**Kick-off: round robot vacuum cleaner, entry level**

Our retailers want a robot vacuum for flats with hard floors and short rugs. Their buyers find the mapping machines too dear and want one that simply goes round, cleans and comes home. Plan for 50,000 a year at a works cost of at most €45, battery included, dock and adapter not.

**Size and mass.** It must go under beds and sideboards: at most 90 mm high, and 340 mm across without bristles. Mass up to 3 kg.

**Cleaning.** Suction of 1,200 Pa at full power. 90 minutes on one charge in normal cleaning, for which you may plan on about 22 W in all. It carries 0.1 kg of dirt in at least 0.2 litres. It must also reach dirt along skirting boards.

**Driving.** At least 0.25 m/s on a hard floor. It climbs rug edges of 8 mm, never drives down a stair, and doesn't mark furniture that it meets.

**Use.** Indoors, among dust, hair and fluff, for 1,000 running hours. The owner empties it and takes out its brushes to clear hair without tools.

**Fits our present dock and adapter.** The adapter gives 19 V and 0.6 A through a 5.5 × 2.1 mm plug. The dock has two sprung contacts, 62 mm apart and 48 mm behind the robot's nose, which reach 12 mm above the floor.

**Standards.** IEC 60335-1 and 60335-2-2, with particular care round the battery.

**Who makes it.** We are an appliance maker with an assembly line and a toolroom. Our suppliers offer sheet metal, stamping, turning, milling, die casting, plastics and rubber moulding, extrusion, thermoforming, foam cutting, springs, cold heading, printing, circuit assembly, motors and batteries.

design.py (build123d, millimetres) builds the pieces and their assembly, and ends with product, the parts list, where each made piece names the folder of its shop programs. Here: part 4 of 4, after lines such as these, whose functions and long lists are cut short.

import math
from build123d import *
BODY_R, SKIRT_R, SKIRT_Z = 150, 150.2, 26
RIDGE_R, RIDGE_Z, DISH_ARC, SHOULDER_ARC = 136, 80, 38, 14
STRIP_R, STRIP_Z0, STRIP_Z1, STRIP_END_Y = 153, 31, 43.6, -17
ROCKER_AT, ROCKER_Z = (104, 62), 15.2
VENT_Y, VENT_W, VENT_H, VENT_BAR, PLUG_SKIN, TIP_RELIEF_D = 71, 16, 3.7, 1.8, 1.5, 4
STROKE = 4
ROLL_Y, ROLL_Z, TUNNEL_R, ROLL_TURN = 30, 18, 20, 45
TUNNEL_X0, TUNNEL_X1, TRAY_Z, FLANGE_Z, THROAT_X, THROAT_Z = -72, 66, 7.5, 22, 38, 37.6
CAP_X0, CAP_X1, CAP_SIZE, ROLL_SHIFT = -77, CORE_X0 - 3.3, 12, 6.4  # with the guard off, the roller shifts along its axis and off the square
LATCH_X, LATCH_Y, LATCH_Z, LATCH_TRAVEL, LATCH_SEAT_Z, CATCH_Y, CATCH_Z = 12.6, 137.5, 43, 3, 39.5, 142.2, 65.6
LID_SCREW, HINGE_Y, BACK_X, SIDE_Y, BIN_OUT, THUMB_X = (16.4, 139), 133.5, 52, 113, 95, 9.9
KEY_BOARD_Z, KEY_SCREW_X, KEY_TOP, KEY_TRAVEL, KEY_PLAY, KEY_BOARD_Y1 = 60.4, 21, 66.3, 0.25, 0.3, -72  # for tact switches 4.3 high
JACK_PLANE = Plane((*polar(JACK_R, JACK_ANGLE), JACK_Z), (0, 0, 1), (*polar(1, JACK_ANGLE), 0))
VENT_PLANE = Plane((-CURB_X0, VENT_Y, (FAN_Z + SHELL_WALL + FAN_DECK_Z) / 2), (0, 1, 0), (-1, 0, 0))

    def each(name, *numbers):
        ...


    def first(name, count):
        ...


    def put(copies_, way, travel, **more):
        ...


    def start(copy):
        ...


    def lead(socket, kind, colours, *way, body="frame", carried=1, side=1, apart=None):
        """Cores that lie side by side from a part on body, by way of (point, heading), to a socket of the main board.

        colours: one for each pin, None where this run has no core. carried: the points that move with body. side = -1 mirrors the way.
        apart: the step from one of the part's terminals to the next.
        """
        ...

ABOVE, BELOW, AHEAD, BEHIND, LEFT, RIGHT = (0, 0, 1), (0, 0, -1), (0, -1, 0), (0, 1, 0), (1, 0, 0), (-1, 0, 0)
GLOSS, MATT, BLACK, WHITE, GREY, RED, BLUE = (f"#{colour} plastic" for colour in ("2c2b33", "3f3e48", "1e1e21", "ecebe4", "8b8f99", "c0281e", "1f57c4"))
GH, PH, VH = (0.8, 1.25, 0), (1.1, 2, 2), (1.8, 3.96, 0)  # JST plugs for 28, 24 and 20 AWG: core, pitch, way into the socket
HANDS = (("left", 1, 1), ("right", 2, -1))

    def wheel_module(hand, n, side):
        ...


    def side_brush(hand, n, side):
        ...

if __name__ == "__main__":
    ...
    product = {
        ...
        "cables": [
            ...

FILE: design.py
            *lead("switch", VH, (RED, RED), ((*ROCKER_AT, 32.3), ABOVE), ((84, 42, 60), (-0.4, -1, 0)), ((68, -5, 60), (-0.7, -1, 0)), ((49, -31, 60), (-0.2, -1, 0)), apart=(-7, 0, 0)),
            *lead("jack", PH, (RED, None, BLACK), ((116.1, 61.7, 36), (-0.88, -0.47, 0)), ((92, 56, 50), (-0.6, -0.1, 0.8)), ((78, 44, 60), (-0.5, -1, 0)), ((42, -26, 60), (-0.3, -1, 0))),
        ],
        "order": [
            start("Chassis-1"),
            put(first("Charging pad", 2), BELOW, 10),
            put(first("Cliff sensor", 4), ABOVE, 15),
            put("Power switch-1", BELOW, 25), put("Battery socket-1", BELOW, 45),
            put("Charging jack-1", JACK_PLANE.z_dir, 20),
            put("Jack nut-1", -JACK_PLANE.z_dir, 12),
            {"group": "caster", "steps": [
                start("Caster cup-1"), put("Caster stem-1", ABOVE, 10), put("Caster ring-1", ABOVE, 5), put("Caster roller-1", BELOW, 20), put("Caster axle-1", LEFT, 30)]},
            put("@caster", BELOW, 30),
            *(step for hand in HANDS for step in wheel_module(*hand)),
            put(first("Housing screw", 6), ABOVE, 30),
            put(first("Suspension spring", 2), ABOVE, 15),
            {"group": "roller unit", "steps": [
                start("Roller tray-1"),
                {"group": "roller drive", "steps": [
                    start("Drive case-1"),
                    put(["Bearing outer ring-3", "Bearing inner ring-3"], RIGHT, 10),
                    put("Roller gear-1", LEFT, 30), put("Idler pin-1", LEFT, 18),
                    put(["Roller motor-1", "Roller rotor-1"], RIGHT, 20),
                    put(first("Roller motor screw", 2), LEFT, 20)]},
                put("@roller drive", LEFT, 45),
                put(first("Drive case screw", 2), LEFT, 25),
                put("Idler pulley-1", LEFT, 18), put("Belt-1", LEFT, 10), put("Motor pulley-1", LEFT, 10),
                put("Drive cover-1", LEFT, 8),
                put(first("Drive cover screw", 3), LEFT, 12)]},
            put("@roller unit", ABOVE, 65),
            put(first("Tray screw", 4), ABOVE, 45),
            {"group": "fan", "steps": [
                start("Fan housing-1"),
                put(["Fan motor-1", "Fan rotor-1"], BELOW, 15),
                put(first("Fan motor screw", 2), ABOVE, 20),
                {"group": "impeller", "steps": [start("Impeller-1"), put("Impeller shroud-1", ABOVE, 5)]},
                put("@impeller", ABOVE, 15)]},
            put("@fan", ABOVE, 55),
            {"group": "duct", "steps": [start("Fan deck-1"), put("Duct cover-1", ABOVE, 5)]},
            put("@duct", ABOVE, 20),
            put(first("Fan screw", 4), ABOVE, 35),
            put(["Throat gasket-1", "Duct gasket-1"], BEHIND, 90),
            *(put([f"Brush gearmotor-{n}", f"Brush shaft-{n}"], ABOVE, 60) for n in (1, 2)),
            put(first("Gearmotor screw", 6), ABOVE, 45),
            put(first("Bumper spring", 2), ABOVE, 40),
            *(put([f"Micro switch-{n}", f"Switch plunger-{n}"], ABOVE, 40) for n in (3, 4)),
            put(each("Switch screw", 5, 6, 7, 8), ABOVE, 40),
            put("Main board-1", ABOVE, 15),
            put(first("Board screw", 4), ABOVE, 20),
            put("Battery pad-1", BELOW, 45), put("Battery plug-1", BELOW, 35), put("Battery pack-1", BELOW, 45), put("Battery door-1", BELOW, 10),
            put(first("Door screw", 2), BELOW, 15),
            {"group": "bin", "steps": [
                start("Bin-1"),
                put("Inlet flap-1", ABOVE, 45, path=[[0, 8, 0], [0, 0, 45]]),
                {"group": "filter frame", "steps": [start("Filter frame-1"), *(put(f"{layer}-1", ABOVE, 20) for layer in ("Frame seal", "Filter mesh", "Filter foam", "Pleated filter"))]},
                put("@filter frame", ABOVE, 20),
                put("Latch spring-1", ABOVE, 25), put("Bin latch-1", ABOVE, 25),
                *(put(seal, ABOVE, 8) for seal in first("Lid seal", 2)), put("Bin lid-1", ABOVE, 10),
                put(first("Lid screw", 2), ABOVE, 15)]},
            put("@bin", BEHIND, BIN_OUT),
            {"group": "top", "steps": [
                start("Top shell-1"),
                put("Centre panel-1", ABOVE, 15),
                put("Button-1", BELOW, 45),
                {"group": "keys", "steps": [start("Button board-1"), *(put([f"Key switch-{n}", f"Key plunger-{n}"], ABOVE, 5) for n in (1, 2))]},
                put("@keys", BELOW, 40),
                put(first("Button board screw", 2), BELOW, 40)]},
            put("@top", ABOVE, 50),
            put(first("Shell screw", 8), BELOW, 55),
            {"group": "bumper", "steps": [
                start("Bumper rail-1"),
                put("Buffer strip-1", AHEAD, 140), put("Window band-1", ABOVE, 15), put("Sensor board-1", BEHIND, 140), put("Bumper cap-1", ABOVE, 20),
                put(first("Bumper screw", 6), BELOW, 45)]},
            put("@bumper", AHEAD, 150),
            put(first("Bumper sleeve", 4), BELOW, 20),
            put(first("Sleeve screw", 4), BELOW, 25),
            {"group": "roller", "steps": [
                start("Roller core-1"),
                put([*first("Roller blade", 2), *first("Bristle strip", 2)], LEFT, 135),
                put("Drive cap-1", LEFT, 15), put("Idle cap-1", RIGHT, 15), put("Roller pin-1", RIGHT, 15),
                {"group": "bearing cap", "steps": [start("Bearing cap-1"), put(["Cap bearing outer ring-1", "Cap bearing inner ring-1"], LEFT, 6)]},
                put("@bearing cap", RIGHT, 10)]},
            put("@roller", BELOW, 35, path=[[-ROLL_SHIFT, 0, 0], [0, 0, -35]]),
            {"group": "guard", "steps": [start("Roller guard-1"), {"put": ["Scraper lip-1"], "in_place": "poured"}]},
            put("@guard", BELOW, 30),
            *(step for hand in HANDS for step in side_brush(*hand)),
            put(first("Brush screw", 2), BELOW, 15),
        ],
        "show": [
            {"move": {"button": KEY_TRAVEL}, "seconds": 0.3},
            {"move": {"button": 0, "roll": 400, "left brush": -1440, "right brush": 1440, "roller": 2880, "fan": 7200}, "seconds": 2.5, "steady": True},
            {"move": {"bumper": STROKE}, "seconds": 0.3},
            {"move": {"bumper": 0, "roll": 250, "caster": 180}, "seconds": 1},
            {"move": {"latch": LATCH_TRAVEL}, "seconds": 0.3},
            {"move": {"bin": 80}, "seconds": 1},
        ],
        "spec": {
            "size": [2 * STRIP_R, 2 * STRIP_R, RIDGE_Z], "volts": 14.4, "watts": 22, "run_hours": 1.5,
            "grams": 2500,
            # The air is sucked through, so its pressure lies below the room's
            "flows": [{"of": "air", "bar": 0.012, "in": [0, ROLL_Y + 12, TRAY_Z], "out": [-math.sqrt((BODY_R - 1) ** 2 - (VENT_Y - VENT_W / 2) ** 2), VENT_Y - VENT_W / 2, VENT_PLANE.origin.Z + VENT_H * 0.75], "open": {"flap": 60}, "bore": 2}],
        },
    }
